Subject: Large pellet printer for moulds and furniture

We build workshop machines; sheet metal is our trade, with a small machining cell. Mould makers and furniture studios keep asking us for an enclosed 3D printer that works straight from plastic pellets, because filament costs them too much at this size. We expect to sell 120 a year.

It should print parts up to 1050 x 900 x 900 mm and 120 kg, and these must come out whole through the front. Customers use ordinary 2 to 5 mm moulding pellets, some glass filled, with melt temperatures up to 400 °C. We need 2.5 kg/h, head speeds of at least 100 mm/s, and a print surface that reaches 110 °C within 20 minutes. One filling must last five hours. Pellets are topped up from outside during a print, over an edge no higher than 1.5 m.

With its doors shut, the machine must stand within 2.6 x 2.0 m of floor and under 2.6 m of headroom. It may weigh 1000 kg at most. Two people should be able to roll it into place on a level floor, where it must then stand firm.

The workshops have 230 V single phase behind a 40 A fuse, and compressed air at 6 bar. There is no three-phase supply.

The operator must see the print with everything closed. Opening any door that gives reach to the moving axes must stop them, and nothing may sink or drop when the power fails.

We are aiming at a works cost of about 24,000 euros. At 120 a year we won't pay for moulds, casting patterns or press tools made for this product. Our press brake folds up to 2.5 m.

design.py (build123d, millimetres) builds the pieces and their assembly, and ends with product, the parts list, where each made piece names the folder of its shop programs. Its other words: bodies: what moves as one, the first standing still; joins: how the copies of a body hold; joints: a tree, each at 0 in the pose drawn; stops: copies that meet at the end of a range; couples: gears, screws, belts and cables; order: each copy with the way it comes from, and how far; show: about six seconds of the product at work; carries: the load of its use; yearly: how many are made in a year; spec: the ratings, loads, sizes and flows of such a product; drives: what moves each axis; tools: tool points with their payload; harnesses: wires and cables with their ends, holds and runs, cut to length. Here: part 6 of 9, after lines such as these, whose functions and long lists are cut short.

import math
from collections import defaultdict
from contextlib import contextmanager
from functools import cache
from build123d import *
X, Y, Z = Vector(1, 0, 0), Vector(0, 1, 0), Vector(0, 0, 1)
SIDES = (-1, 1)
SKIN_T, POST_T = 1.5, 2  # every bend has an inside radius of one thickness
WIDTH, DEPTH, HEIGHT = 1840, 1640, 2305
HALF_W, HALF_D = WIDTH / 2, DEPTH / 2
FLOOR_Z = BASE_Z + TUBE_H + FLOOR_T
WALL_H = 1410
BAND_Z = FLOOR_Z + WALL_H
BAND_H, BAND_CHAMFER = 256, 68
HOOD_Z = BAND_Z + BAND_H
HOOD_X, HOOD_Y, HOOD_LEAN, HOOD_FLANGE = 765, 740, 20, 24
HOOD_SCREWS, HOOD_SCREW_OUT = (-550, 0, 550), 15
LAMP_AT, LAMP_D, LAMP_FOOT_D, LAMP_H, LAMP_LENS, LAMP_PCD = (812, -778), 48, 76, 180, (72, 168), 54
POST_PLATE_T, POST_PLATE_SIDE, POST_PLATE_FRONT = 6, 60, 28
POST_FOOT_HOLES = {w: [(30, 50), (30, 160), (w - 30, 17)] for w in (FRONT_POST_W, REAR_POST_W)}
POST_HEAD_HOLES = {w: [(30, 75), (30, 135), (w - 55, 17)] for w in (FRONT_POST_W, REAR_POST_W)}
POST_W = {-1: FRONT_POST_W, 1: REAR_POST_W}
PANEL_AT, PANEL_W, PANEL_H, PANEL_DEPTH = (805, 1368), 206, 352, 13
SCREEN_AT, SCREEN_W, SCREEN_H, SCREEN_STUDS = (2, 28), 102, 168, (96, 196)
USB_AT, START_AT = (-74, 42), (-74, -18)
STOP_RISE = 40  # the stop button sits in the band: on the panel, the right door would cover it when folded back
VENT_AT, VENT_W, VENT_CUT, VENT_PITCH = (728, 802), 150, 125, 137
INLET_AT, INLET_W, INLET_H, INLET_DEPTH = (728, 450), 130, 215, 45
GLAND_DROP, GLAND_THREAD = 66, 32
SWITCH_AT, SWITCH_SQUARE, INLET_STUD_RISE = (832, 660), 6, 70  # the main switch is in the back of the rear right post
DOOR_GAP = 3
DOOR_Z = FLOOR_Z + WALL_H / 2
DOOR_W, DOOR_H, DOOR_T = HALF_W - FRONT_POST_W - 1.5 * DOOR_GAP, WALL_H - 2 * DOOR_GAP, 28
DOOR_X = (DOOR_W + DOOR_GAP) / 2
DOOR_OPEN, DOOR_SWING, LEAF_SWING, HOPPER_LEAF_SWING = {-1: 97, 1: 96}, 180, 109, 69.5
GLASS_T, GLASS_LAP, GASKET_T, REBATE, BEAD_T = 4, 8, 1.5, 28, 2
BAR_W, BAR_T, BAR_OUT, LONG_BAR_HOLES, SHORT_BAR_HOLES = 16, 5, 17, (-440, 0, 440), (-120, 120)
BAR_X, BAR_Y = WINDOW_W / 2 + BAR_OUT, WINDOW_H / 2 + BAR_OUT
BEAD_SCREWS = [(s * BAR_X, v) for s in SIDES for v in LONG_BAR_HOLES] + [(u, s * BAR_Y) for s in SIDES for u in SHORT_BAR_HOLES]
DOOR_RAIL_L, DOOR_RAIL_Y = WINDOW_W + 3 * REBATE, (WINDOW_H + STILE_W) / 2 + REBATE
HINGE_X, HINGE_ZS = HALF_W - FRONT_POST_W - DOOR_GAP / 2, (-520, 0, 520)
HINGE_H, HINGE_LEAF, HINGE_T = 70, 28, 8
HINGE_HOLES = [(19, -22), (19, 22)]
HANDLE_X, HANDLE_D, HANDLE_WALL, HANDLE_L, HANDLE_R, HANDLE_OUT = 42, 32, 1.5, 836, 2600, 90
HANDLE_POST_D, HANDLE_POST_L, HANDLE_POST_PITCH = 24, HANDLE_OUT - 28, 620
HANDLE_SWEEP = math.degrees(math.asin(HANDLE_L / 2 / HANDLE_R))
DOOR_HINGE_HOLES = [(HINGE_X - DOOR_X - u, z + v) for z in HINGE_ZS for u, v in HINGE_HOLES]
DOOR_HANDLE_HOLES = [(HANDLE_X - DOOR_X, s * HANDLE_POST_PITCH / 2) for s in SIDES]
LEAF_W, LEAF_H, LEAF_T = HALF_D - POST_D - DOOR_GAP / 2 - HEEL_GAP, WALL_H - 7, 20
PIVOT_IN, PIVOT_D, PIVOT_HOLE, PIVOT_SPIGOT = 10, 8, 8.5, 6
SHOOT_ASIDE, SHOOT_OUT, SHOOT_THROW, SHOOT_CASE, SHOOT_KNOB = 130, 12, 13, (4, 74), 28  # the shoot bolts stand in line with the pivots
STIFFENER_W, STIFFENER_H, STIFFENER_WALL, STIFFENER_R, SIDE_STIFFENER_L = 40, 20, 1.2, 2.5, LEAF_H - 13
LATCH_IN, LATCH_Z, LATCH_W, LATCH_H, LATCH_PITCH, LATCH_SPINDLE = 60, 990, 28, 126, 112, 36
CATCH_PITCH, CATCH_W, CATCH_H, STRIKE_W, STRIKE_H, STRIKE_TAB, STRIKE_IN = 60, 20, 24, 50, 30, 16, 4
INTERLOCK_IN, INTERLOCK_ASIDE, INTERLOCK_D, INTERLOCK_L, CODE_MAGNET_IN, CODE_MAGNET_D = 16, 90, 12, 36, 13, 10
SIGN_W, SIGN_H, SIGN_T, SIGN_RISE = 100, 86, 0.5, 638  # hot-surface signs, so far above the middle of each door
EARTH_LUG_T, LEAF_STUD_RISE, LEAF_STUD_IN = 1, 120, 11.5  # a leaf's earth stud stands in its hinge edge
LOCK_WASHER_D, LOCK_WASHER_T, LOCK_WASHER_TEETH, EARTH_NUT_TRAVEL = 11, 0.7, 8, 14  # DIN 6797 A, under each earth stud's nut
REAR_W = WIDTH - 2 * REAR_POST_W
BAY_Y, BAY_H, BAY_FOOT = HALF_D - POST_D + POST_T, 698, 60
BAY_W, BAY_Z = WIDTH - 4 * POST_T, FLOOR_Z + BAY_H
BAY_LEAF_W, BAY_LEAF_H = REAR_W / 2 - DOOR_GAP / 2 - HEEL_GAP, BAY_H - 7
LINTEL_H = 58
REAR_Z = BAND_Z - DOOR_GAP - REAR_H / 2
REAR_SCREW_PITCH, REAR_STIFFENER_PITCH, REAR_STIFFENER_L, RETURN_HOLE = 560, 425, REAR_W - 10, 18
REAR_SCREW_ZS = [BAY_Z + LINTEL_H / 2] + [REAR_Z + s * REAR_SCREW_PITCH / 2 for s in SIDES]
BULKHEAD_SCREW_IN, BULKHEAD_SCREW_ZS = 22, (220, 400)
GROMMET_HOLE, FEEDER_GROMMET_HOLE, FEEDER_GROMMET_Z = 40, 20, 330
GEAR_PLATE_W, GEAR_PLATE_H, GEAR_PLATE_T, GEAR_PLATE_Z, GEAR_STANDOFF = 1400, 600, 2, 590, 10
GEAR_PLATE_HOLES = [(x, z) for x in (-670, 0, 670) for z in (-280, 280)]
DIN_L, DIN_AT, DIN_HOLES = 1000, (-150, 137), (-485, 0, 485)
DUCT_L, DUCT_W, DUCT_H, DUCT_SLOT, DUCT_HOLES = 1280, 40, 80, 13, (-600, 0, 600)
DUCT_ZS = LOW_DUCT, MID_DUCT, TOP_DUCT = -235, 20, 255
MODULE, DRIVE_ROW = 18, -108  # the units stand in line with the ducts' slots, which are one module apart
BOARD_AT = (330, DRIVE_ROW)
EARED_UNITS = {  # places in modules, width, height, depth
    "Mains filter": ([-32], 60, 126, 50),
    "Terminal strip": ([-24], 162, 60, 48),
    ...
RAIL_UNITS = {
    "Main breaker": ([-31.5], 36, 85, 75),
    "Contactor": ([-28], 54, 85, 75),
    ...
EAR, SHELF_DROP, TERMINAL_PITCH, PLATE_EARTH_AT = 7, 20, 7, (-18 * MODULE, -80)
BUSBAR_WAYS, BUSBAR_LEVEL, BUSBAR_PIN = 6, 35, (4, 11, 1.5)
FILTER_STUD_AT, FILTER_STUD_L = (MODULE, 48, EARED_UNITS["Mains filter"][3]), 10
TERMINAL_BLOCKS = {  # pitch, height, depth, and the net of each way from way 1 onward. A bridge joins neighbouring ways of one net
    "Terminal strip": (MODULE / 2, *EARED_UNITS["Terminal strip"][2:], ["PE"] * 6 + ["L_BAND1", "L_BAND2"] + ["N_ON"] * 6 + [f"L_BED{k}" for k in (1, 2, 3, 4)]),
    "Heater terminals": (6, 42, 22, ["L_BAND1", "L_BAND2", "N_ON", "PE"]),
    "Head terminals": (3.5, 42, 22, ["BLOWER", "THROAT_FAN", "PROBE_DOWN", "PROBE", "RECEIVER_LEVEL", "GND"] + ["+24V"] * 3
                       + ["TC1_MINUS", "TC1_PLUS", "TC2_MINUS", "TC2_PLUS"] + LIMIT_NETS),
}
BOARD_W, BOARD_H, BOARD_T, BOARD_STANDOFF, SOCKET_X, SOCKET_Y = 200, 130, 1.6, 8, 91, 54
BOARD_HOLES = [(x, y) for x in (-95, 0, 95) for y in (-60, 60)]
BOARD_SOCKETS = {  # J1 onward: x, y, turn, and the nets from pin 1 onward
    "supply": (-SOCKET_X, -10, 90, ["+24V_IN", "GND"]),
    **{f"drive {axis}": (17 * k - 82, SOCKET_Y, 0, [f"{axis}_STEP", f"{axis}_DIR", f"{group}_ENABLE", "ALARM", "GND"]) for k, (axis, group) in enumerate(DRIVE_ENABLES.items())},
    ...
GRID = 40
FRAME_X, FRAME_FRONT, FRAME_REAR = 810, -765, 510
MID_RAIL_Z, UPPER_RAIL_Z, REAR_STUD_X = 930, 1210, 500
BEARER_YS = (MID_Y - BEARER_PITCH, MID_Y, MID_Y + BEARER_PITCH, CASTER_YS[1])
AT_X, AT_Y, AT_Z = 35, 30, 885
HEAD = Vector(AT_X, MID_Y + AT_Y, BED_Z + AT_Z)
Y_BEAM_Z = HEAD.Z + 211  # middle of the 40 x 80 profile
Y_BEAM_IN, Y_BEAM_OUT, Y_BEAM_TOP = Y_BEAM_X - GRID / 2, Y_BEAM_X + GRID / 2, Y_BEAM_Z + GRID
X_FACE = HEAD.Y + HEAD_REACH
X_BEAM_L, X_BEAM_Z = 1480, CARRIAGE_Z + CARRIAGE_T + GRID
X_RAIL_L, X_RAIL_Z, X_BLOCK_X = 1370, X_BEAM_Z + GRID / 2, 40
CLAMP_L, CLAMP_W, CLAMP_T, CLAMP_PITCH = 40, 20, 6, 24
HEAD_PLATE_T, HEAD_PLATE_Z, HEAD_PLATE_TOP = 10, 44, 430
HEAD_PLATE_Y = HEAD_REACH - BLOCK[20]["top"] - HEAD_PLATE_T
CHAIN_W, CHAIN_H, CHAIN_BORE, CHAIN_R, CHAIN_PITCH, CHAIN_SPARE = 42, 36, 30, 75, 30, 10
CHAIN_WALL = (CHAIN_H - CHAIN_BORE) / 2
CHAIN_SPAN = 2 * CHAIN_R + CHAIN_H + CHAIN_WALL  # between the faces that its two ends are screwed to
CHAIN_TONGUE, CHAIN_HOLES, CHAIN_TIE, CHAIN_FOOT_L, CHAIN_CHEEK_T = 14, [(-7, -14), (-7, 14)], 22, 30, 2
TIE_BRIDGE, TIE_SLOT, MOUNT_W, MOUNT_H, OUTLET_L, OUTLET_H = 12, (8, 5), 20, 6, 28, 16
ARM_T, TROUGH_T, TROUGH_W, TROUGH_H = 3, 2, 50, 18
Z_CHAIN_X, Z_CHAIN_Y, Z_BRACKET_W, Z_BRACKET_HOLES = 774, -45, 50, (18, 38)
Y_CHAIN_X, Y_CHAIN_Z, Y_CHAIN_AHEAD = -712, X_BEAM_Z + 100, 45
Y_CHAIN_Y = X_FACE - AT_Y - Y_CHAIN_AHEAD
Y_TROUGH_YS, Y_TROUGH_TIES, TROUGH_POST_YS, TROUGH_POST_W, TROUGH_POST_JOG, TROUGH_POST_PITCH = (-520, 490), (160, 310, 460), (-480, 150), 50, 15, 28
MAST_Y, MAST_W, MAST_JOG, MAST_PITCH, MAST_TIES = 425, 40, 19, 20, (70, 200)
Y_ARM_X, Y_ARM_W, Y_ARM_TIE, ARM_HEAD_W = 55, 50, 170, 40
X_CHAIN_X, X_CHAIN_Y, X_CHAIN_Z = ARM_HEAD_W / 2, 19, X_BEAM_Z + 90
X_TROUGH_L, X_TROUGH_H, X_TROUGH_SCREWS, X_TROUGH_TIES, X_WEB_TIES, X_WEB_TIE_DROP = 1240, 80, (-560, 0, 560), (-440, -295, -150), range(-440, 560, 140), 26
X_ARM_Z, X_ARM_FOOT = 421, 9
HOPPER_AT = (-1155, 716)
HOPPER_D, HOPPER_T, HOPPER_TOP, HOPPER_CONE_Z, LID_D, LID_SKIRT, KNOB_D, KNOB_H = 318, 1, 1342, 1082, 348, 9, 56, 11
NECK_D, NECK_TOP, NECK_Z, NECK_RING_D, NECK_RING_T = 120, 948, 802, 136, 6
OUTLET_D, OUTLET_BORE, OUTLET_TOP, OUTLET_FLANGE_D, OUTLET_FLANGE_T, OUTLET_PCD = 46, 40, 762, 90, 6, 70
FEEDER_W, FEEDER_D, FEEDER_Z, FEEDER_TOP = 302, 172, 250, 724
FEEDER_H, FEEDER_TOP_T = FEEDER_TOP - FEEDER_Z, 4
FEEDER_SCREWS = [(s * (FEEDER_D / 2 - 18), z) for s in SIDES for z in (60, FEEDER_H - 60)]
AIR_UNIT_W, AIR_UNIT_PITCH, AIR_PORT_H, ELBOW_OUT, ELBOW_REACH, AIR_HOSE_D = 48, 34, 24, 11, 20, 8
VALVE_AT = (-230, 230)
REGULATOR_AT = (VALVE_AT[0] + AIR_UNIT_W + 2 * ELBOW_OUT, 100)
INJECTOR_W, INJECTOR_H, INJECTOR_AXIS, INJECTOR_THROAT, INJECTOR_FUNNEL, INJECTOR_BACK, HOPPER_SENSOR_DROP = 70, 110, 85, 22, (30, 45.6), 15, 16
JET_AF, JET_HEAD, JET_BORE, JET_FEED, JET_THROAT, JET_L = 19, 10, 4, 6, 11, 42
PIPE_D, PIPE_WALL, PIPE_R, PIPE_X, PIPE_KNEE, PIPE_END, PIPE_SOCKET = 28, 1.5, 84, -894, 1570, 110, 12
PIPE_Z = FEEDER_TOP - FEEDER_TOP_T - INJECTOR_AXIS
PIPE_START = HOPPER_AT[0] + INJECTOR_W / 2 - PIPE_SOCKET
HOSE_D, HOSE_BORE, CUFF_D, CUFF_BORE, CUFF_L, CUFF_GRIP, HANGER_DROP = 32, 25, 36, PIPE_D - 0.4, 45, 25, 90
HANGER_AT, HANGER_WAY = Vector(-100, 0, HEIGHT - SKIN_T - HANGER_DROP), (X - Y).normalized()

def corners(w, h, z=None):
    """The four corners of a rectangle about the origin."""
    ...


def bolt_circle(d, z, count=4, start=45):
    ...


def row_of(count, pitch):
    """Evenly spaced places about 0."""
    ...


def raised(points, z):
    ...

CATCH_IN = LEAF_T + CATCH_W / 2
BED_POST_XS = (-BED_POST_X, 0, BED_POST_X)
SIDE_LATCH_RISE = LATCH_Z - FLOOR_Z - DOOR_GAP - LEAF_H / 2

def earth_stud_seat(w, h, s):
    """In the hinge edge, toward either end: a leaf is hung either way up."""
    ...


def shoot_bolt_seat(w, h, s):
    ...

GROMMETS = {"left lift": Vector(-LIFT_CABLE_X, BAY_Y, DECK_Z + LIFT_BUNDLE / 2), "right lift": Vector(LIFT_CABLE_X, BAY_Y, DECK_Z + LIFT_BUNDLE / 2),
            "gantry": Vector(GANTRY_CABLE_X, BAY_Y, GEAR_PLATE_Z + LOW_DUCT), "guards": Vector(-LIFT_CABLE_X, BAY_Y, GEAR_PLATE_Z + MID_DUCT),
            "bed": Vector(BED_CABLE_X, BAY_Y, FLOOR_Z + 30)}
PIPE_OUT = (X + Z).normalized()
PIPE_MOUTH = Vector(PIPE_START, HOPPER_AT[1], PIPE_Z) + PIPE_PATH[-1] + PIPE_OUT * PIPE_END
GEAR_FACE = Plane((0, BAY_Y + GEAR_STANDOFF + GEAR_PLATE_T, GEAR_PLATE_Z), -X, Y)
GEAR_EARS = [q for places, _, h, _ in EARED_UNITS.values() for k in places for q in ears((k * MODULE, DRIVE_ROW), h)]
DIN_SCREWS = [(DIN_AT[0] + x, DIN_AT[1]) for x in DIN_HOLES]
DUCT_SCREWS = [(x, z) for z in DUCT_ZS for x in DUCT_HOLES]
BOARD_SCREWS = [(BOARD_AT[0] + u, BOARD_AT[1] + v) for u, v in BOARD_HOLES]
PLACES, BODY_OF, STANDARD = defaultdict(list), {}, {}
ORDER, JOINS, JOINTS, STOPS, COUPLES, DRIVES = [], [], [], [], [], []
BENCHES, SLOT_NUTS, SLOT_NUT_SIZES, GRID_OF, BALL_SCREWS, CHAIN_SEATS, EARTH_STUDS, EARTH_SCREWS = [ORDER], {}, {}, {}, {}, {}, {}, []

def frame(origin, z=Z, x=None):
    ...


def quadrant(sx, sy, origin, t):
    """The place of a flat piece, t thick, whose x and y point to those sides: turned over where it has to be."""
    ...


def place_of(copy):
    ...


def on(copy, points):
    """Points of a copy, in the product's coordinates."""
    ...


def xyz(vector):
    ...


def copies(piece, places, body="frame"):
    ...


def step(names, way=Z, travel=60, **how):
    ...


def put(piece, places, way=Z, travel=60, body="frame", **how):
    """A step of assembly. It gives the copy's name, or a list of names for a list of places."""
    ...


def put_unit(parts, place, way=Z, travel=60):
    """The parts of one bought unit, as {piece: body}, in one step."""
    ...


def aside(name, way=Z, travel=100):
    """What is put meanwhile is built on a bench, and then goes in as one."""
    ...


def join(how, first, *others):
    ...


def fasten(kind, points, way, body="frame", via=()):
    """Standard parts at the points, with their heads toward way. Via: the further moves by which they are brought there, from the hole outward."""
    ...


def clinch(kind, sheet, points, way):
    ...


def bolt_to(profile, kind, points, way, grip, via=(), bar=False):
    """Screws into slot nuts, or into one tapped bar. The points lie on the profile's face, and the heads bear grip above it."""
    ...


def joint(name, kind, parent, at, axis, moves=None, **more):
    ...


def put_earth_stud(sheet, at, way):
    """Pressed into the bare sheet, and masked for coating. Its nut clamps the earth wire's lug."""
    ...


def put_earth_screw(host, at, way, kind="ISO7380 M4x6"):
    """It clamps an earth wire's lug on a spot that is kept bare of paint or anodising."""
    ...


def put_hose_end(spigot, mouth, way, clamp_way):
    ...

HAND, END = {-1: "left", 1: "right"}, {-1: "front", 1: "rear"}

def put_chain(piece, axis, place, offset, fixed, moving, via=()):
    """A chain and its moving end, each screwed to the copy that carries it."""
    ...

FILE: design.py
def build_chains():
    brackets = []
    for piece, profile, at, out, screw in (("Z chain bracket", "Middle side rail-2", (FRAME_X - GRID / 4, Z_CHAIN_Y - CHAIN_H / 2, MID_RAIL_Z - GRID / 4), -X, "ISO7380 M5x8"),
                                           ("Z tow bracket", "Y beam-2", (Y_BEAM_OUT, Z_CHAIN_Y + CHAIN_SPAN - CHAIN_H / 2, Y_BEAM_Z - GRID / 2), X, "ISO7380 M5x14")):
        past_gusset = [] if brackets else [xyz(Y * 40)]
        brackets.append(put(piece, frame(at, Z, out), body=BODY_OF[profile], path=[*past_gusset, xyz(Z * 70), xyz(X * 200)]))
        bolt_to(profile, screw, on(brackets[-1], [(0, y, 0) for y in Z_BRACKET_HOLES]), out, ARM_T, [Z * 60], bar=True)
    low, high = (Vector(Z_CHAIN_X, Z_CHAIN_Y, place_of(bracket).position.Z + Z_BRACKET_W / 2) for bracket in brackets)
    put_chain("Z chain", "z axis", frame(low, -X, Z), high.Z - low.Z, *brackets, [-Z * 100, X * 200])
    with aside("Y trough", Z, 300):
        trough = put("Y trough", Pos(Y_CHAIN_X, Y_CHAIN_Y, Y_CHAIN_Z), body="gantry")
        posts = put("Trough post", [Pos(-Y_BEAM_OUT, y, Y_BEAM_Z - GRID / 2) for y in TROUGH_POST_YS], -Z, body="gantry")
        join("weld", trough, *posts)
    for post in posts:
        bolt_to("Y beam-1", "ISO7380 M5x14", on(post, [(0, s * TROUGH_POST_PITCH / 2, 0) for s in SIDES]), -X, ARM_T, bar=True)
    mast = put("Cable mast", Pos(-Y_BEAM_OUT, MAST_Y, Y_BEAM_Z - GRID / 2), -X, body="gantry")
    bolt_to("Y beam-1", "ISO7380 M5x14", on(mast, [(0, s * MAST_PITCH / 2, 0) for s in SIDES]), -X, ARM_T, bar=True)
    arm = put("Y tow arm", frame((Y_CHAIN_X, X_FACE + GRID + ARM_T, X_BEAM_Z), -Y, X), Y, body="beam")
    bolt_to("X beam-1", "ISO7380 M5x14", on(arm, [(Y_ARM_X, s * GRID / 2, ARM_T) for s in SIDES]), Y, ARM_T)
    put_chain("Y chain", "y axis", frame((Y_CHAIN_X, Y_CHAIN_Y, Y_CHAIN_Z + CHAIN_H / 2), -X, -Y), -AT_Y, trough, arm)
    trough = put("X trough", Pos(0, X_FACE, X_CHAIN_Z), Y, body="beam")
    bolt_to("X beam-1", "ISO7380 M5x12", [(x, X_FACE + GRID, X_RAIL_Z) for x in X_TROUGH_SCREWS], Y, TROUGH_T, bar=True)
    arm = put("X tow arm", Pos(HEAD + (0, HEAD_PLATE_Y + HEAD_PLATE_T, X_ARM_Z)), body="head")
    fasten("ISO7380 M4x8", on(arm, [(s * CLAMP_PITCH / 2, ARM_T, 0) for s in SIDES]), Y, "head")
    put_chain("X chain", "x axis", frame((X_CHAIN_X, X_FACE + X_CHAIN_Y, X_CHAIN_Z + CHAIN_H / 2), -Y, X), AT_X, trough, arm)


def build_bay():
    with aside("electrical bay"):
        wall = put("Bulkhead", Pos(0, BAY_Y, FLOOR_Z))
        join("weld", wall, put("Bay roof", Pos(0, BAY_Y, BAY_Z), Y))
        clinch("CLINCH M5", wall, [(s * (HALF_W - BULKHEAD_SCREW_IN), BAY_Y + SKIN_T, FLOOR_Z + z) for s in SIDES for z in BULKHEAD_SCREW_ZS], Y)
        clinch(f"STANDOFF M5x{GEAR_STANDOFF}", wall, [(x, BAY_Y, GEAR_PLATE_Z + z) for x, z in GEAR_PLATE_HOLES], Y)
        put("Grommet", [frame(q, -Y) for q in GROMMETS.values()], -Y, 20)
        at = GEAR_FACE.location
        with aside("gear plate", Y, 200):
            plate = put("Gear plate", at)
            clinch(f"STANDOFF M3x{BOARD_STANDOFF}", plate, on(plate, raised(BOARD_SCREWS, -GEAR_PLATE_T)), Y)
            rail = put("DIN rail", at * Pos(DIN_AT), Y)
            fasten("ISO7380 M4x6", on(plate, raised(DIN_SCREWS, 1)), Y)
            for piece, (places, *_) in RAIL_UNITS.items():
                join("clamp", rail, *[put(piece, at * Pos(k * MODULE, DIN_AT[1]), -X, DIN_L) for k in places])
            comb = put("Busbar", place_of("Circuit breaker-1") * Pos(0, RAIL_UNITS["Circuit breaker"][2] / 2), Z, 20)
            join("clamp", comb, *[f"Circuit breaker-{k + 1}" for k in range(BUSBAR_WAYS)])
            put("Cable duct", [at * Pos(0, z) for z in DUCT_ZS], Y)
            fasten("ISO7380 M4x6", on(plate, raised(DUCT_SCREWS, SKIN_T)), Y)
            for piece, (places, *_) in EARED_UNITS.items():
                put(piece, [at * Pos(k * MODULE, DRIVE_ROW) for k in places], Y)
            fasten("ISO7380 M4x6", on(plate, raised(GEAR_EARS, 3)), Y)
            put("Nut with lock washer", place_of("Mains filter-1") * Pos(Z * EARTH_LUG_T + FILTER_STUD_AT), Y, EARTH_NUT_TRAVEL)
            board = put("Controller board", at * Pos(*BOARD_AT, BOARD_STANDOFF - GEAR_PLATE_T), Y)
            fasten("ISO7380 M3x6", on(board, raised(BOARD_HOLES, BOARD_T)), Y)
        fasten("ISO7380 M5x10", on(plate, raised(GEAR_PLATE_HOLES, 0)), Y)
    fasten("ISO7380 M8x12", [(x, BEARER_YS[3], FLOOR_Z + SKIN_T) for x in BED_POST_XS], Z)
    put_hose_end(put("Feed pipe", Pos(PIPE_START, HOPPER_AT[1], PIPE_Z), -X), PIPE_MOUTH, PIPE_OUT, -Y)


def fit_control_panel(tray):
    at = place_of(tray)
    studs = [(SCREEN_AT[0] + u, SCREEN_AT[1] + v) for u, v in corners(*SCREEN_STUDS)]
    clinch("STUD M4x10", tray, on(tray, raised(studs, 0)), Y)
    put("Touch screen", at * Pos(SCREEN_AT), Y, 20)
    fasten("ISO4032 M4", on(tray, raised(studs, -SKIN_T - 3)), Y)
    put("USB socket", at * Pos(USB_AT), -Y)
    put("Start button", at * Pos(START_AT), -Y)
    put("Panel nut", [at * Pos(*q, -SKIN_T - 4) * Rot(0, 0, 30) for q in (USB_AT, START_AT)], Y)


def fit_mains_inlet(tray):
    at = place_of(tray) * Pos(0, 0, SKIN_T)
    put("Mains gland", at * Pos(0, -GLAND_DROP), X)
    put("Gland nut", at * Pos(0, -GLAND_DROP, -SKIN_T - 6), -X)
    put_earth_stud(tray, *on(tray, [(0, INLET_STUD_RISE, SKIN_T)]), -X)
    at = frame((SWITCH_AT[0], HALF_D, SWITCH_AT[1]), Y, -X)
    switch = put("Main switch", at, -Y)
    put("Panel nut", at, Y)
    join("press", switch, put("Main switch knob", at, Y))

def build_posts():
    for sx in SIDES:
        for sy in SIDES:
            name, corner = f"{END[sy].title()} {HAND[sx]} post", Vector(sx * HALF_W, sy * HALF_D, FLOOR_Z)
            with aside(name, X * sx if sy > 0 else -Y, 350):
                post = put(name, Pos(corner))
                for rise, way in ((0, -Z), (WALL_H - POST_PLATE_T, Z)):
                    join("weld", post, put(f"{END[sy].title()} post plate", quadrant(-sx, -sy, corner + Z * rise, POST_PLATE_T), way))
                if sx > 0 > sy:
                    tray = put("Control tray", frame((PANEL_AT[0], POST_T + PANEL_DEPTH - HALF_D, PANEL_AT[1]), -Y, X), Y)
                    join("weld", post, tray)
                    fit_control_panel(tray)
                elif sx > 0:
                    tray = put("Inlet tray", frame((HALF_W - POST_T - INLET_DEPTH, *INLET_AT), X, Y), -X)
                    join("weld", post, tray)
                    fit_mains_inlet(tray)
                elif sy > 0:
                    put("Feeder grommet", frame((POST_T - HALF_W, HOPPER_AT[1], FEEDER_GROMMET_Z), X), X, 20)
                if sy > 0:
                    vent = put("Filter fan" if sx > 0 else "Outlet filter", frame((sx * HALF_W, *VENT_AT), X * sx, Y * sx), X * sx)
                    fasten("ISO7380 M4x8", on(vent, corners(VENT_PITCH, VENT_PITCH, -POST_T)), X * -sx)
                    clinch("CLINCH M5", post, [(sx * (REAR_W / 2 + POST_T), HALF_D - RETURN_HOLE, z) for z in REAR_SCREW_ZS], X * sx)
            feet = [corner + (-sx * u, -sy * v, POST_PLATE_T) for u, v in POST_FOOT_HOLES[POST_W[sy]]]
            by_side_door, by_bay_door = [Z * 120, X * -sx * 20, Y * 300, X * sx * 200], [Z * 20, X * -sx * 170, Y * 300]
            fasten("ISO4762 M6x16", feet[:2], Z, via=by_side_door if sy < 0 else by_bay_door)
            fasten("ISO4762 M6x16", feet[2:], Z, via=[Z * 120, Y * -sy * 22, X * -sx * 60, Y * sy * 200])
    fasten("ISO7380 M5x10", [(s * (HALF_W - BULKHEAD_SCREW_IN), BAY_Y - POST_T, FLOOR_Z + z) for s in SIDES for z in BULKHEAD_SCREW_ZS], -Y)


def fit_latch(wall, place, along):
    """A quarter-turn latch with a key lock, whose cam turns behind the bolted leaf beside its door."""
    out, spindle, latch = Plane(place).z_dir, place * Pos(0, LATCH_SPINDLE), f"{wall} latch"
    unit = copies("Latch housing", place, f"{wall} door") + copies("Latch handle", spindle, latch)
    step(unit, out)
    fasten("ISO7380 M4x6", on(unit[0], [(0, s * LATCH_PITCH / 2, -SKIN_T) for s in SIDES]), -out, f"{wall} door")
    cam = put("Latch cam", frame(spindle.position - out * LEAF_T, -out, along), -out, 10, latch)
    fasten("ISO7380 M5x10", on(cam, [(0, 0, 3)]), -out, latch)
    joint(latch, "hinge", f"{wall} door", spindle.position, Z.cross(along), range=[0, 90], holds_by=unit)


def fit_shoot_bolt(name, leaf, at, way, inward):
    """Bolts a leaf to what stands above or below it. It is reached from inside, once the door is open."""
    unit = put_unit({"Shoot bolt case": BODY_OF[leaf], "Shoot bolt": name}, frame(at, way, inward), -way)
    join("weld", leaf, unit[0])
    joint(name, "slide", BODY_OF[leaf], at, -way, range=[0, SHOOT_THROW], holds_by=unit)


def put_code_magnet(door, w, h):
    [seat_at] = on(door, [(INTERLOCK_ASIDE - (w + DOOR_GAP) / 2, Plane(place_of(door)).y_dir.Z * h / 2, CODE_MAGNET_IN)])
    join("snap", put("Code magnet", Pos(seat_at), Z, 20, BODY_OF[door]), door)


def put_hot_sign(door):
    """Upright on a door's outer face."""
    place = Plane(place_of(door))
    out, [seat_at] = -place.z_dir, on(door, [(0, place.y_dir.Z * SIGN_RISE, 0)])
    join("glue", door, put("Hot surface sign", frame(seat_at, out, Z.cross(out)), out, body=BODY_OF[door]))


def build_service_doors(wall, middle, out, along, w, h, pieces, latch_rise, swings, on_chamber=True):
    """A bolted leaf and a latched door on pivots, which close against a magnet."""
    bolts = {-1: f"{wall} lower bolt", 1: f"{wall} upper bolt"}
    catch = put("Door catch", frame(middle - out * CATCH_IN, Z, Z.cross(out)))
    fasten("ISO4762 M6x16", on(catch, [(s * CATCH_PITCH / 2, 0, 6) for s in SIDES]), Z)
    for s, piece, kind, swing in zip((1, -1), pieces, ("leaf", "door"), swings):
        body, at = f"{wall} {kind}", frame(middle + along * s * (DOOR_GAP + w) / 2 + Z * (DOOR_GAP + h / 2), -out, along * s)
        up, undone = Plane(at).y_dir, {f"{wall} latch": 90} | {bolt: SHOOT_THROW for bolt in bolts.values() if kind == "leaf"}
        joint(body, "hinge", "frame", (at * Pos(w / 2 - PIVOT_IN, 0, PIVOT_IN)).position, -up, range=[0, swing], after=undone, holds_by="hand")
        with aside(body, Z, WALL_H + 20):
            leaf = put(piece, at, body=body)
            for e in SIDES:
                join("weld", leaf, put("Pivot pin", frame(*on(leaf, [(w / 2 - PIVOT_IN, e * h / 2, PIVOT_IN)]), up * e), up * e, body=body))
                if kind == "leaf":
                    fit_shoot_bolt(bolts[round(e * up.Z)], leaf, *on(leaf, [shoot_bolt_seat(w, h, e)]), up * e, -out)
            [foot] = on(leaf, [(STRIKE_IN + (STRIKE_W - w) / 2, up.Z * (SKIN_T - h / 2), LEAF_T)])
            join("weld", put("Strike plate", frame(foot, -out, out.cross(Z)), -out, body=body), leaf)
            put_earth_stud(leaf, *on(leaf, [earth_stud_seat(w, h, -up.Z)]), along * -s)
            if on_chamber:  # the stiffener is bonded after coating, so that no weld marks the face
                put_code_magnet(leaf, w, h)
                put_hot_sign(leaf)
                join("glue", leaf, put("Side stiffener", at * Pos(0, 0, SKIN_T + STIFFENER_H / 2), -out, body=body))
            if kind == "door":
                fit_latch(wall, frame(middle + along * s * (DOOR_GAP / 2 + LATCH_IN) + Z * (DOOR_GAP + h / 2 + latch_rise), out, Z.cross(out)), along)


def build_walls():
    for s in SIDES:
        swings = (LEAF_SWING if s > 0 else HOPPER_LEAF_SWING, LEAF_SWING)
        build_service_doors(f"{HAND[s]} side", Vector(s * HALF_W, 0, FLOOR_Z), X * s, Y, LEAF_W, LEAF_H, ("Side leaf", f"{HAND[s].title()} side door"), SIDE_LATCH_RISE, swings)
    build_service_doors("bay", Vector(0, HALF_D, FLOOR_Z), Y, X, BAY_LEAF_W, BAY_LEAF_H, ("Bay leaf", "Bay door"), 0, (LEAF_SWING, LEAF_SWING), False)
    put("Bay lintel", frame((0, HALF_D, BAY_Z + LINTEL_H / 2), -Y, X), Z, WALL_H - BAY_H)
    with aside("rear panel", Y):
        panel = put("Rear panel", frame((0, HALF_D, REAR_Z), -Y, X))
        join("glue", panel, *put("Rear stiffener", [place_of(panel) * Pos(0, s * REAR_STIFFENER_PITCH / 2, SKIN_T + STIFFENER_H / 2) * Rot(0, 0, 90) for s in SIDES], -Y))
    for s in SIDES:
        fasten("ISO7380 M5x10", [(s * (REAR_W / 2 - SKIN_T), HALF_D - RETURN_HOLE, z) for z in REAR_SCREW_ZS], X * -s, via=[-Y * 40, Z * 800])


def build_band():
    with aside("band"):
        sides = {s: put(f"Band {HAND[s]} side", frame((s * HALF_W, 0, BAND_Z), Z, X * s)) for s in SIDES}
        faces = {s: put("Band front" if s < 0 else "Band face", frame((0, s * HALF_D, BAND_Z), Y * -s, X * s), Y * s, 120) for s in SIDES}
        for s in SIDES:
            join("weld", faces[s], *sides.values())
        for s in SIDES:
            clinch("CLINCH M5", faces[s], [(u, s * (HOOD_Y + HOOD_SCREW_OUT), HOOD_Z - POST_T) for u in HOOD_SCREWS], -Z)
            clinch("CLINCH M5", sides[s], [(s * (HOOD_X + HOOD_SCREW_OUT), u, HOOD_Z - POST_T) for u in HOOD_SCREWS], -Z)
        for out, reach in ((-Y, HALF_D), (-X, HALF_W), (X, HALF_W)):
            guards = [frame(out * (reach - INTERLOCK_IN) + Z.cross(out) * s * INTERLOCK_ASIDE + Z * BAND_Z, Z, Z.cross(out)) for s in SIDES]
            put("Interlock switch", guards, -Z)
            put("Interlock nut", [place * Pos(0, 0, POST_T) for place in guards], path=[xyz(Z * 60), xyz(out * -200), xyz(Z * BAND_H)])
        lamp = put_unit(dict.fromkeys(("Lamp base", "Lamp lens", "Lamp cap"), "frame"), Pos(*LAMP_AT, HOOD_Z))
        fasten("ISO7380 M4x8", on(lamp[0], bolt_circle(LAMP_PCD, -POST_T, 3, 90)), -Z)
        at = frame((0, -HALF_D, BAND_Z + STOP_RISE), -Y, X)
        stop = put_unit({"Stop switch": "frame", "Stop mushroom": "stop button"}, at, -Y)
        joint("stop button", "slide", "frame", place_of(stop[0]).position, Y, range=[0, 4], holds_by=stop)
        put("Panel nut", at * Pos(0, 0, -POST_T - 4), Y)
    for sx in SIDES:
        for sy in SIDES:
            heads = [(sx * (HALF_W - u), sy * (HALF_D - v), BAND_Z + POST_T) for u, v in POST_HEAD_HOLES[POST_W[sy]]]
            fasten("ISO7380 M6x8", heads, Z, via=[Z * 60, (-sx * 200, -sy * 120, 0), Z * BAND_H])


def build_hood():
    hood_screws = [q for s in SIDES for u in HOOD_SCREWS for q in ((u, s * (HOOD_Y + HOOD_SCREW_OUT)), (s * (HOOD_X + HOOD_SCREW_OUT), u))]
    with aside("hood"):
        roof = put("Hood roof", Pos(0, 0, HEIGHT - SKIN_T))
        walls = [put(piece, Rot(0, 0, turn) * Pos(0, -reach, HOOD_Z), -Y.rotate(Axis.Z, turn)) for piece, reach, turn in
                 [("Hood face", HOOD_Y, 0), ("Hood side", HOOD_X, 90), ("Hood face", HOOD_Y, 180), ("Hood side", HOOD_X, 270)]]
        join("weld", roof, *walls, put("Hose hanger", frame(HANGER_AT + Z * HANGER_DROP, Z, HANGER_WAY), -Z))
        for wall in walls[::2]:
            join("weld", wall, *walls[1::2])
        put("Grommet", frame(HANGER_AT, -HANGER_WAY), -HANGER_WAY, 20)
    fasten("ISO7380 M5x10", raised(hood_screws, HOOD_Z + SKIN_T), Z)


def build_front_door(s):
    body, pin = f"{HAND[s]} door", Vector(s * HINGE_X, -HALF_D - HINGE_T, DOOR_Z)
    swung = Pos(pin) * Rot(0, 0, s * DOOR_OPEN[s]) * Pos(-pin)
    at = swung * frame((s * DOOR_X, -HALF_D, DOOR_Z), Y, X * s)
    inward = Plane(at).z_dir
    joint(body, "hinge", "frame", pin, Z * s, range=[-DOOR_OPEN[s], DOOR_SWING - DOOR_OPEN[s]], holds_by="hand")
    for z in HINGE_ZS:
        seat = frame((s * HINGE_X, -HALF_D, DOOR_Z + z), -Y, X * s)
        hinge = copies("Hinge post leaf", seat) + copies("Hinge door leaf", swung * seat, body)
        step(hinge, -Y)
        fasten("ISO7380 M6x8", on(hinge[0], raised(HINGE_HOLES, -POST_T)), Y, via=[Y * 35, X * -s * 200, -Y * 200])
    with aside(body, inward):
        skin = put("Door skin", at, body=body)
        join("weld", skin, *put("Long glazing bar", [at * Pos(e * BAR_X, 0, SKIN_T) for e in SIDES], inward, body=body))
        join("weld", skin, *put("Short glazing bar", [at * Pos(0, e * BAR_Y, SKIN_T) * Rot(0, 0, 90) for e in SIDES], inward, body=body))
        stiles = put("Door stile", [at * Pos(holes[0][0], 0, DOOR_T / 2) for holes in (DOOR_HINGE_HOLES, DOOR_HANDLE_HOLES)], inward, body=body)
        rails = put("Door rail", [at * Pos(0, e * DOOR_RAIL_Y, DOOR_T / 2) for e in SIDES], inward, body=body)
        join("weld", skin, *stiles, *rails, put("Door liner", at, inward, body=body))
        put_code_magnet(skin, DOOR_W, DOOR_H)
        put_hot_sign(skin)
        glass = put("Door glass", at * Pos(0, 0, SKIN_T), inward, body=body)
        join("glue", glass, skin)  # bedded on silicone
        tape = put("Glazing tape", at * Pos(0, 0, SKIN_T + GLASS_T), inward, body=body)
        join("glue", tape, glass)
        put("Glazing frame", at * Pos(0, 0, SKIN_T + BAR_T), inward, body=body)
        fasten("ISO7380 M4x6", on(skin, raised(BEAD_SCREWS, SKIN_T + BAR_T + BEAD_T)), inward, body)
        grip = at * frame((DOOR_HANDLE_HOLES[0][0], 0, 0), -Z, X)
        with aside(f"{HAND[s]} handle", -inward):
            bow = put("Handle bow", grip, body=body)
            for e in SIDES:
                end = grip * Pos(0, 0, HANDLE_OUT - HANDLE_R) * Rot(-e * HANDLE_SWEEP, 0, 0) * frame((0, 0, HANDLE_R), Y * e)
                join("weld", bow, put("Handle post", grip * frame((0, e * HANDLE_POST_PITCH / 2, 0), Z, X * e), inward, body=body), put("Handle cap", end, Plane(end).z_dir, body=body))
        fasten("ISO7380 M8x40", on(skin, raised(DOOR_HANDLE_HOLES, DOOR_T)), inward, body)
    fasten("ISO7380 M6x35", on(skin, raised(DOOR_HINGE_HOLES, DOOR_T)), inward, body)


def build_feeder():
    def level(z):
        return Pos(*HOPPER_AT, z)

    with aside("feeder", -X, 250):
        top = put("Feeder top", Pos(-HALF_W, HOPPER_AT[1], FEEDER_TOP))
        for s, piece in zip(SIDES, ("Feeder front", "Feeder back")):
            case = put(piece, Pos(-HALF_W, HOPPER_AT[1], FEEDER_Z), -Z)
            join("weld", top, case)
            for x, way in ((-POST_T, -X), (2 * POST_T - FEEDER_W, X)):
                clinch("CLINCH M5", case, on(case, [(x, y, z) for y, z in FEEDER_SCREWS if y * s > 0]), way)
        for piece, (x, z), inlet in (("Air valve", VALVE_AT, "Air elbow"), ("Air regulator", REGULATOR_AT, "Air inlet")):
            with aside(piece.lower(), -Z, 320):
                unit = put(piece, place_of(case) * frame((x, FEEDER_D / 2 - POST_T, z), -Y, X))
                for s, fitting in zip(SIDES, ("Air elbow", inlet)):
                    put(fitting, frame(*on(unit, [(s * AIR_UNIT_W / 2, 0, AIR_PORT_H)]), X * s, Z * -s), X * s)
            fasten("ISO7380 M4x8", on(unit, [(s * AIR_UNIT_PITCH / 2, 0, -POST_T) for s in SIDES]), Y)
        with aside("injector", -X, 180):
            injector = put("Injector", level(FEEDER_TOP - FEEDER_TOP_T))
            jet = put("Air jet", place_of(injector) * frame((-INJECTOR_W / 2, 0, -INJECTOR_AXIS), -X, -Z), -X)
            put("Jet elbow", place_of(jet) * Pos(0, 0, JET_HEAD), -X)
            put("Level sensor", place_of(injector) * frame((INJECTOR_W / 2, 0, -HOPPER_SENSOR_DROP), X), X)
        with aside("hopper"):
            stack = [put(piece, level(z)) for piece, z in [
                ("Hopper outlet", FEEDER_TOP), ("Neck cone", OUTLET_TOP), ("Neck ring", NECK_Z), ("Hopper neck", NECK_Z + NECK_RING_T), ("Neck ring", NECK_TOP - NECK_RING_T),
                ("Hopper cone", NECK_TOP), ("Hopper shell", HOPPER_CONE_Z), ("Hopper rim", HOPPER_TOP - POST_T)]]
            for below, above in zip(stack, stack[1:]):
                join("weld", below, above)
        for seat in on(stack[0], bolt_circle(OUTLET_PCD, OUTLET_FLANGE_T)):
            fasten("ISO4762 M5x20", [seat], Z)
    fasten("ISO7380 M5x10", on(case, [(POST_T, y, z) for y, z in FEEDER_SCREWS]), X, via=[X * 185, Y * 300])
    fasten("ISO4026 M6x8", on(injector, [(INJECTOR_W / 2 - PIPE_SOCKET / 2, 0, -INJECTOR_AXIS - PIPE_D / 2 - 8)]), -Z)


def close_feeder():
    cover = put("Feeder cover", place_of("Feeder back-1") * frame((POST_T - FEEDER_W, 0, 0), -X, -Y), -X)
    fasten("ISO7380 M5x10", on(cover, raised(FEEDER_SCREWS, POST_T)), -X)
    body = joint("hopper lid", "slide", "frame", (*HOPPER_AT, HOPPER_TOP), Z, range=[0, 120], loose=True)
    with aside(body):
        put("Hopper lid", Pos(*HOPPER_AT, HOPPER_TOP), body=body)
        put("Lid knob", Pos(*HOPPER_AT, HOPPER_TOP + HOPPER_T), body=body)
        fasten("ISO7380 M5x6", [(*HOPPER_AT, HOPPER_TOP)], -Z, body)


# ================================================================ wiring

HARNESSES = []
PLUG_L = {"ferrule": 5, "ring": 11, "pluggable": 10, "JST": 3, "M8": 30, "Mini-Fit": 11, "Micro-Fit": 8}  # from a terminal or socket to where the wire is free
WIRE_COLOURS = {"L": "brown", "N": "blue", "PE": "green-yellow", "+24V": "red", "+48V": "red", "+5V": "red", "GND": "black", "0V": "black"}
POWER_CORES, SIGNAL_CORES, TYPE_K_CORES = ["brown", "black", "grey", "blue"], ["white", "brown", "green", "yellow", "grey", "pink", "blue"], ["white", "green"]
STEPPER_NETS, ENCODER_NETS = ["A+", "A-", "B+", "B-"], ["5V", "0V", "EA+", "EA-", "EB+", "EB-"]
SERVO_NETS, BAND_NETS = ["U", "V", "W", "PE"], ["L_BAND1", "L_BAND2", "N_ON", "PE"]
HEATERS = {**{f"BED{k}": 6.1 for k in (1, 2, 3, 4)}, "BAND1": 1.8, "BAND2": 1.8}  # amps, in the order of the heater relays
DRIVE_OF = {**{axis: f"Stepper drive-{k}" for k, axis in enumerate(("X", "Y", "ZL", "ZR"), 1)}, "E": "Servo drive-1"}
DRIVE_AMPS, CONTROL_AMPS = 2.5, 0.6  # from the mains: the servo drive and the drive supply each, and the control supply
MAINS_AMPS = round(sum(HEATERS.values()) + 2 * DRIVE_AMPS + CONTROL_AMPS, 1)
MAINS_WIRE, BOND_WIRE, LOAD_WIRE, CONTROL_WIRE, SIGNAL_WIRE = "10 mm2", "6 mm2", "1.5 mm2", "0.75 mm2", "0.34 mm2"
Z_BUNDLE, Y_BUNDLE, X_BUNDLE, X_MOTOR_BUNDLE, HEAD_BUNDLE = 26, 23, 20, 12, 16  # across
TRUNK_R, MOTOR_R, SCREENED_R, SENSOR_R = 48, 42, 28, 18  # bends of the cables
OUTLET_RISE, SOCKET_GAP, HEAD_WIRE_X, EARTH_STRAP_L = 10, 11, -50, 150
FRONT_MOUNT_XS, STUD_TIE_ZS = (-620, -220, 220, 620), (390, 470, 610, 750)


def gear(u, v, w):
    return GEAR_FACE.from_local_coords((u, v, w))


def lane(duct):
    """The bundles lie toward a duct's far side, so that the drives' cables have room to bend."""
    return duct + math.copysign(6, duct - DRIVE_ROW)


def rounded(points, radius):
    """The length of a way whose corners are rounded, and the middle of each bend."""
    length, bends = sum((b - a).length for a, b in zip(points, points[1:])), []
    for before, corner, after in zip(points, points[1:], points[2:]):
        back, ahead = (before - corner).normalized(), (after - corner).normalized()
        half = math.radians(180 - back.get_angle(ahead)) / 2
        if half > 0.01:
            length -= 2 * radius * (math.tan(half) - half)
            bends.append(corner + (back + ahead).normalized() * radius * (1 / math.cos(half) - 1))
    return length, bends or [(points[0] + points[-1]) / 2]


class Harness:
    """Is laid after the last step so far. In the ducts it keeps to its own layer, so far from the gear plate."""

    def __init__(self, name, layer=0):
        self.name, self.after, self.layer = name, ORDER[-1]["put"][-1], layer
        self.ends, self.holds, self.runs, self.wires, self.cables = {}, {}, [], [], []
        self.spot, self.stretches, self.pins, self.taps, self.ways_of = {}, [], defaultdict(list), defaultdict(dict), {}
        HARNESSES.append(self)

    def end(self, name, copy, by, at, out, row=None, **more):
        way = "along" if by in ("strip", "splice") else "out"
        self.ends[name] = {**({"on": copy} if copy else {}), "by": by, "at": xyz(at), way: xyz(out), **({"row": xyz(row)} if row else {}), **more}
        self.spot[name] = Vector(at) + out * PLUG_L.get(by.split()[0], 0)
        return name

    def lead(self, name, copy, at, out):
        """The wires that a unit comes with, at a point and toward a side of the unit's own."""
        root, beyond = on(copy, [at, Vector(at) + out])
        return self.end(name, copy, "lead", root, beyond - root)

    def lug(self, name, screw, out):
        """A ring under the head of an earth screw."""
        return self.end(name, screw, "ring " + screw.split()[-1].partition("x")[0], *on(screw, [(0, 0, -EARTH_LUG_T)]), out, Plane(place_of(screw)).z_dir)

    def ways(self, name, block, first, last, side, level):
        """Ways of a terminal block, on its upper or lower side and so far from its base."""
        pitch, h, _, nets = TERMINAL_BLOCKS[block]
        numbers, xs = range(first, last + 1), row_of(len(nets), pitch)
        mouths = on(f"{block}-1", [(xs[k - 1], side * h / 2, level) for k in numbers])
        self.ways_of[name] = {net: [str(k) for k in numbers if nets[k - 1] == net] for net in nets}
        return self.end(name, f"{block}-1", "ferrule", (mouths[0] + mouths[-1]) / 2, Z * side, pins={str(k): xyz(q) for k, q in zip(numbers, mouths)})

    def plugs(self, name, copy, at, out, across, fork=None):
        """The plugs of a motor and its encoder, side by side about a point of the motor's own. It gives both, and the fork at which their cables meet."""
        [root], way, aside = on(copy, [at]), *((place_of(copy) * Pos(v)).position - place_of(copy).position for v in (out, across))
        fork = fork or self.hold("fork", root + way * 60, along=xyz(way))
        ends = [self.end(f"{name} {part}", copy, by, root + aside * s * SOCKET_GAP / 2, way, way.cross(aside))
                for s, part, by in zip(SIDES, ("power", "feedback"), ("Mini-Fit 2x2", "Micro-Fit 2x3"))]
        for end in ends:
            self.run(end, fork, radius=MOTOR_R)
        return ends, fork

    def hold(self, kind, at, **how):
        name = f"{kind} {len(self.holds) + 1}"
        self.holds[name], self.spot[name] = {**how, "at": xyz(at)}, Vector(at)
        return name

    def tie(self, copy, at):
        return self.hold("tie", at, tie=copy)

    def fork(self, at):
        return self.hold("fork", at)

    def run(self, *way, radius=0, **how):
        """Through ends, holds and corners. Cables spring into bends of the radius; without one the run is dressed by hand, and its points give its length."""
        stops = [k for k, stop in enumerate(way) if isinstance(stop, str)]
        points = [self.spot[stop] if isinstance(stop, str) else Vector(stop) for stop in way]
        for k in (k for k in stops if way[k] in self.holds):
            self.holds[way[k]].setdefault("along", xyz((points[k] - points[k - 1 if k else 1]).normalized()))
        self.stretches += [(way[j], way[k], points[j:k + 1], radius, how) for j, k in zip(stops, stops[1:])]
        return way[-1]

    def chain(self, axis, legs, bundle):
        """Through the chain of that axis. It gives the ties at its fixed and its moving end."""
        ties = [self.hold("tie", (at * Pos(-CHAIN_TIE, 0, CHAIN_WALL + bundle / 2)).position, tie=copy, along=xyz(Plane(at).x_dir)) for copy, at in CHAIN_SEATS[axis].items()]
        length = legs + CHAIN_SPARE + 2 * CHAIN_TIE + math.pi * (CHAIN_R + (CHAIN_BORE - bundle) / 2)
        self.runs.append({"via": [ties[0], round(length), ties[1]], "chain": True})
        return ties

    def tap(self, duct, slot, along=X):
        """Where wires leave a duct by one of its slots."""
        if slot not in self.taps[duct]:
            self.taps[duct][slot] = self.hold("fork", gear(slot * MODULE, lane(duct), self.layer), along=xyz(along))
        return self.taps[duct][slot]

    def duct_end(self, duct, side):
        """Where the harness leaves a duct at the machine's left or right."""
        return self.tap(duct, -side * (DUCT_L // 2 // MODULE))

    def link(self, slot):
        self.run(self.tap(MID_DUCT, slot), self.tap(TOP_DUCT, slot))

    def drop(self, name, first, duct, slot, radius):
        """From an end over a first corner into a duct's slot."""
        side = math.copysign(1, first.Z - GEAR_PLATE_Z - duct)
        self.run(name, first, gear(slot * MODULE, duct + side * (10 if self.ends[name].get("on") else 30), self.layer), self.tap(duct, slot), radius=radius)
        return name

    def terminals(self, name, copy, duct, aside=0, by="ferrule", radius=0, deeper=0):
        """Terminals of a unit on the gear plate, on its face toward the duct and so many modules from its middle."""
        piece, middle = copy.rpartition("-")[0], GEAR_FACE.to_local_coords(place_of(copy).position)
        *_, h, depth = (EARED_UNITS | RAIL_UNITS)[piece]
        out, slot = Z * math.copysign(1, duct - middle.Y), round(middle.X / MODULE + aside)
        at = gear(slot * MODULE, middle.Y + out.Z * h / 2, min(self.layer - deeper, depth - 8 - SHELF_DROP * (piece in RAIL_UNITS)))
        self.end(name, copy, by, at, out, **({"row": X, "pitch": TERMINAL_PITCH} if by == "ferrule" else {"row": Y, "keyed": "coding pins"}))
        self.tap(duct, slot, Z if radius else X)
        return self.drop(name, self.spot[name] + out * 8, duct, slot, radius)

    def strip(self, first, last, duct, radius=0):
        """Ways of the terminal strip, on its side toward the duct."""
        side, depth = 1 if duct > DRIVE_ROW else -1, TERMINAL_BLOCKS["Terminal strip"][2]
        name = self.ways(f"ways {first} to {last}", "Terminal strip", first, last, side, min(self.layer, depth - 8))
        slot = round(GEAR_FACE.to_local_coords(self.spot[name]).X / MODULE)
        self.tap(duct, slot, Z if radius else X)
        return self.drop(name, self.spot[name] + Z * side * 8, duct, slot, radius)

    def socket(self, name, duct, slot=None, radius=0):
        """A socket of the controller board."""
        u, v = (a + b for a, b in zip(BOARD_AT, BOARD_SOCKETS[name]))
        self.ends[name] = {"board": "Controller board-1", "ref": f"J{list(BOARD_SOCKETS).index(name) + 1}", "keyed": "marker sleeve"}
        self.spot[name], self.pins[name] = gear(u, v, {"supply": 28, "thermocouple": 25}.get(name.split()[0], 17.5)), list(BOARD_SOCKETS[name][3])
        return self.drop(name, gear(u, v, self.layer), duct, slot or round(u / MODULE), radius)

    def pin(self, end, net):
        """On a terminal block the wires of a net take its ways in turn; two that share a way share a twin ferrule."""
        if end in self.ways_of:
            ways = self.ways_of[end][net]
            ways.append(ways.pop(0))
            return ways[-1]
        if net not in self.pins[end]:
            self.pins[end].append(net)
        return str(self.pins[end].index(net) + 1)

    def wire(self, nets, size, amps, *ends):
        """A wire for each net, from each end to the next."""
        for a, b in zip(ends, ends[1:]):
            for net in nets:
                near, far = net.split(">")[0], net.split(">")[-1]
                self.wires.append([net, f"{a}.{self.pin(a, near)}", f"{b}.{self.pin(b, far)}", f"{size} {WIRE_COLOURS.get(far.partition('_')[0], 'white')}", amps])

    def cable(self, nets, kind, amps, a, b, colours=SIGNAL_CORES):
        colours = iter(colours)
        cores = [[net, self.pin(a, net), self.pin(b, net), {"PE": "green-yellow", "N_ON": "blue"}.get(net) or next(colours), amps] for net in nets]
        self.cables.append({"kind": f"{len(nets)}x{kind}", "from": a, "to": b, "cores": cores})

    def motor(self, axis, ends, nets, kind, amps):
        """The motor cable and the encoder cable from a drive."""
        power = self.terminals(f"{axis} drive", DRIVE_OF[axis], LOW_DUCT, -0.5, "pluggable 5.08 4", MOTOR_R)
        feedback = self.terminals(f"{axis} encoder", DRIVE_OF[axis], LOW_DUCT, -0.5, "pluggable 3.81 6", SCREENED_R, math.copysign(24, self.layer - DUCT_H / 2))
        self.cable([net if net == "PE" else f"{axis}_{net}" for net in nets], kind, amps, power, ends[0], POWER_CORES)
        self.cable([f"{axis}_{net}" for net in ENCODER_NETS], "0.14 screened robot cable", 0.1, feedback, ends[-1])

    def round_off(self, fork):
        """A fork at which nothing branches off and no cover ends is only a corner."""
        met = [each for each in self.stretches if fork in each[:2]]
        if len(met) == 2 and len({how.get("cover") for *_, how in met}) == 1:
            (a, first), (b, second) = [(stop, points) if start == fork else (start, points[::-1]) for start, stop, points, *_ in met]
            longer = max(met, key=lambda each: rounded(each[2], 0)[0])
            self.stretches = [each for each in self.stretches if fork not in each[:2]] + [(a, b, first[:0:-1] + second, *longer[3:])]
            del self.holds[fork]

    def listed(self):
        for duct, taps in self.taps.items():
            for a, b in zip(sorted(taps), sorted(taps)[1:]):
                self.run(taps[a], taps[b], **({"in": f"Cable duct-{DUCT_ZS.index(duct) + 1}"} if b - a > 3 else {"radius": TRUNK_R * bool(self.cables)}))
        for fork in [name for name in self.holds if name.startswith("fork")]:
            self.round_off(fork)
        for a, b, points, radius, how in self.stretches:
            length, bends = rounded(points, radius)
            self.runs.append({"via": [a, round(length) if radius else 0, *map(xyz, bends), b], **({} if radius else {"dressed": True}), **how})
        return {"name": self.name, "after": self.after, "ends": self.ends, "holds": self.holds, "runs": self.runs, "wires": self.wires, "cables": self.cables}


def nets_of(socket):
    return BOARD_SOCKETS[socket][3]


def put_tie_mount(host, at, out):
    """It gives the mount, and the top of its bridge."""
    if host in GRID_OF:
        twist = {"turn": {"at": xyz(at), "axis": xyz(out), "angle": 90}, "path": [xyz(out * 20)]}
        mount = put("Slot tie mount", frame(at, out, Plane(place_of(host)).z_dir), body=BODY_OF[host], **twist)
    else:
        mount = put("Tie mount", frame(at, out), out, 20, BODY_OF[host])
    join("snap" if host in GRID_OF else "glue", mount, host)
    return mount, Vector(at) + out * MOUNT_H


def wire_mains():
    """From the filter through the residual current breaker and the contactor to the breakers, and on to the heater relays, the servo drive and the supplies."""
    plate_screw = put_earth_screw("Gear plate-1", gear(*PLATE_EARTH_AT, 0), Y, "ISO7380 M5x6")
    h = Harness("Mains", 17)
    strip = {way: h.strip(way, way + (way != 9), MID_DUCT) for way in (1, 3, 5, 7, 9, 11, 15, 17)}
    limiter = h.terminals("limiter", "Temperature limiter-1", MID_DUCT)
    breakers = [h.terminals(f"breaker {k}", f"Circuit breaker-{k}", MID_DUCT) for k in range(1, 8)]
    servo = h.terminals("servo drive", "Servo drive-1", MID_DUCT, -0.5, "pluggable 5.08 3")
    drives, control = (h.terminals(piece.lower(), f"{piece}-1", MID_DUCT) for piece in ("Drive supply", "Control supply"))
    line, load = h.terminals("contactor in", "Contactor-1", TOP_DUCT, -1), h.terminals("contactor out", "Contactor-1", MID_DUCT, -1)
    h.link(-34)
    mains_filter = h.terminals("filter", "Mains filter-1", MID_DUCT)
    h.wire(["L_CLEAN", "N_CLEAN"], MAINS_WIRE, MAINS_AMPS, mains_filter, h.terminals("main breaker in", "Main breaker-1", MID_DUCT, -0.5))
    h.wire(["L", "N"], MAINS_WIRE, MAINS_AMPS, h.terminals("main breaker out", "Main breaker-1", TOP_DUCT, 0.5), line)
    h.wire(["L"], BOND_WIRE, CONTROL_AMPS, line, h.terminals("breaker 7 in", "Circuit breaker-7", TOP_DUCT))
    h.wire(["L_ON"], MAINS_WIRE, MAINS_AMPS, load, h.terminals("busbar", "Circuit breaker-1", TOP_DUCT))
    h.wire(["N_ON"], MAINS_WIRE, MAINS_AMPS, load, strip[9])
    h.wire(["L_5"], LOAD_WIRE, HEATERS["BAND1"] + HEATERS["BAND2"], breakers[4], limiter)
    h.wire(["N_ON"], LOAD_WIRE, 0.02, strip[11], limiter)
    feeds = [(f"L_{k}", breaker) for k, breaker in enumerate(breakers[:4], 1)] + [("L_BARREL", limiter)] * 2
    for k, ((heater, amps), (net, feed), way) in enumerate(zip(HEATERS.items(), feeds, (15, 15, 17, 17, 7, 7)), 1):
        relay = h.terminals(f"{heater} relay", f"Heater relay-{k}", MID_DUCT)
        h.wire([net], LOAD_WIRE, amps, feed, relay)
        h.wire([f"L_{heater}"], LOAD_WIRE, amps, relay, strip[way])
    for unit in (servo, drives):
        h.wire(["L_6"], LOAD_WIRE, DRIVE_AMPS, breakers[5], unit)
        h.wire(["N_ON"], LOAD_WIRE, DRIVE_AMPS, strip[11], unit)
    h.wire(["L_7"], LOAD_WIRE, CONTROL_AMPS, breakers[6], control)
    h.wire(["N"], LOAD_WIRE, CONTROL_AMPS, line, control)
    stud, plate = h.end("filter stud", "Mains filter-1", "ring M6", *on("Mains filter-1", [FILTER_STUD_AT]), Z, Y), h.lug("gear plate", plate_screw, Z)
    for lug, slot in ((stud, EARED_UNITS["Mains filter"][0][0] + 1), (plate, PLATE_EARTH_AT[0] // MODULE)):
        h.wire(["PE"], BOND_WIRE, 0, strip[1], h.drop(lug, h.spot[lug] + Z * 20 + Y * 5 * (lug == plate), MID_DUCT, slot, 0))
    for unit, way in ((servo, 3), (drives, 3), (control, 5)):
        h.wire(["PE"], LOAD_WIRE, 0, strip[way], unit)
    h.wire(["GND>PE"], LOAD_WIRE, 0, h.terminals("24 V earth", "Control supply-1", MID_DUCT, 1), strip[5])
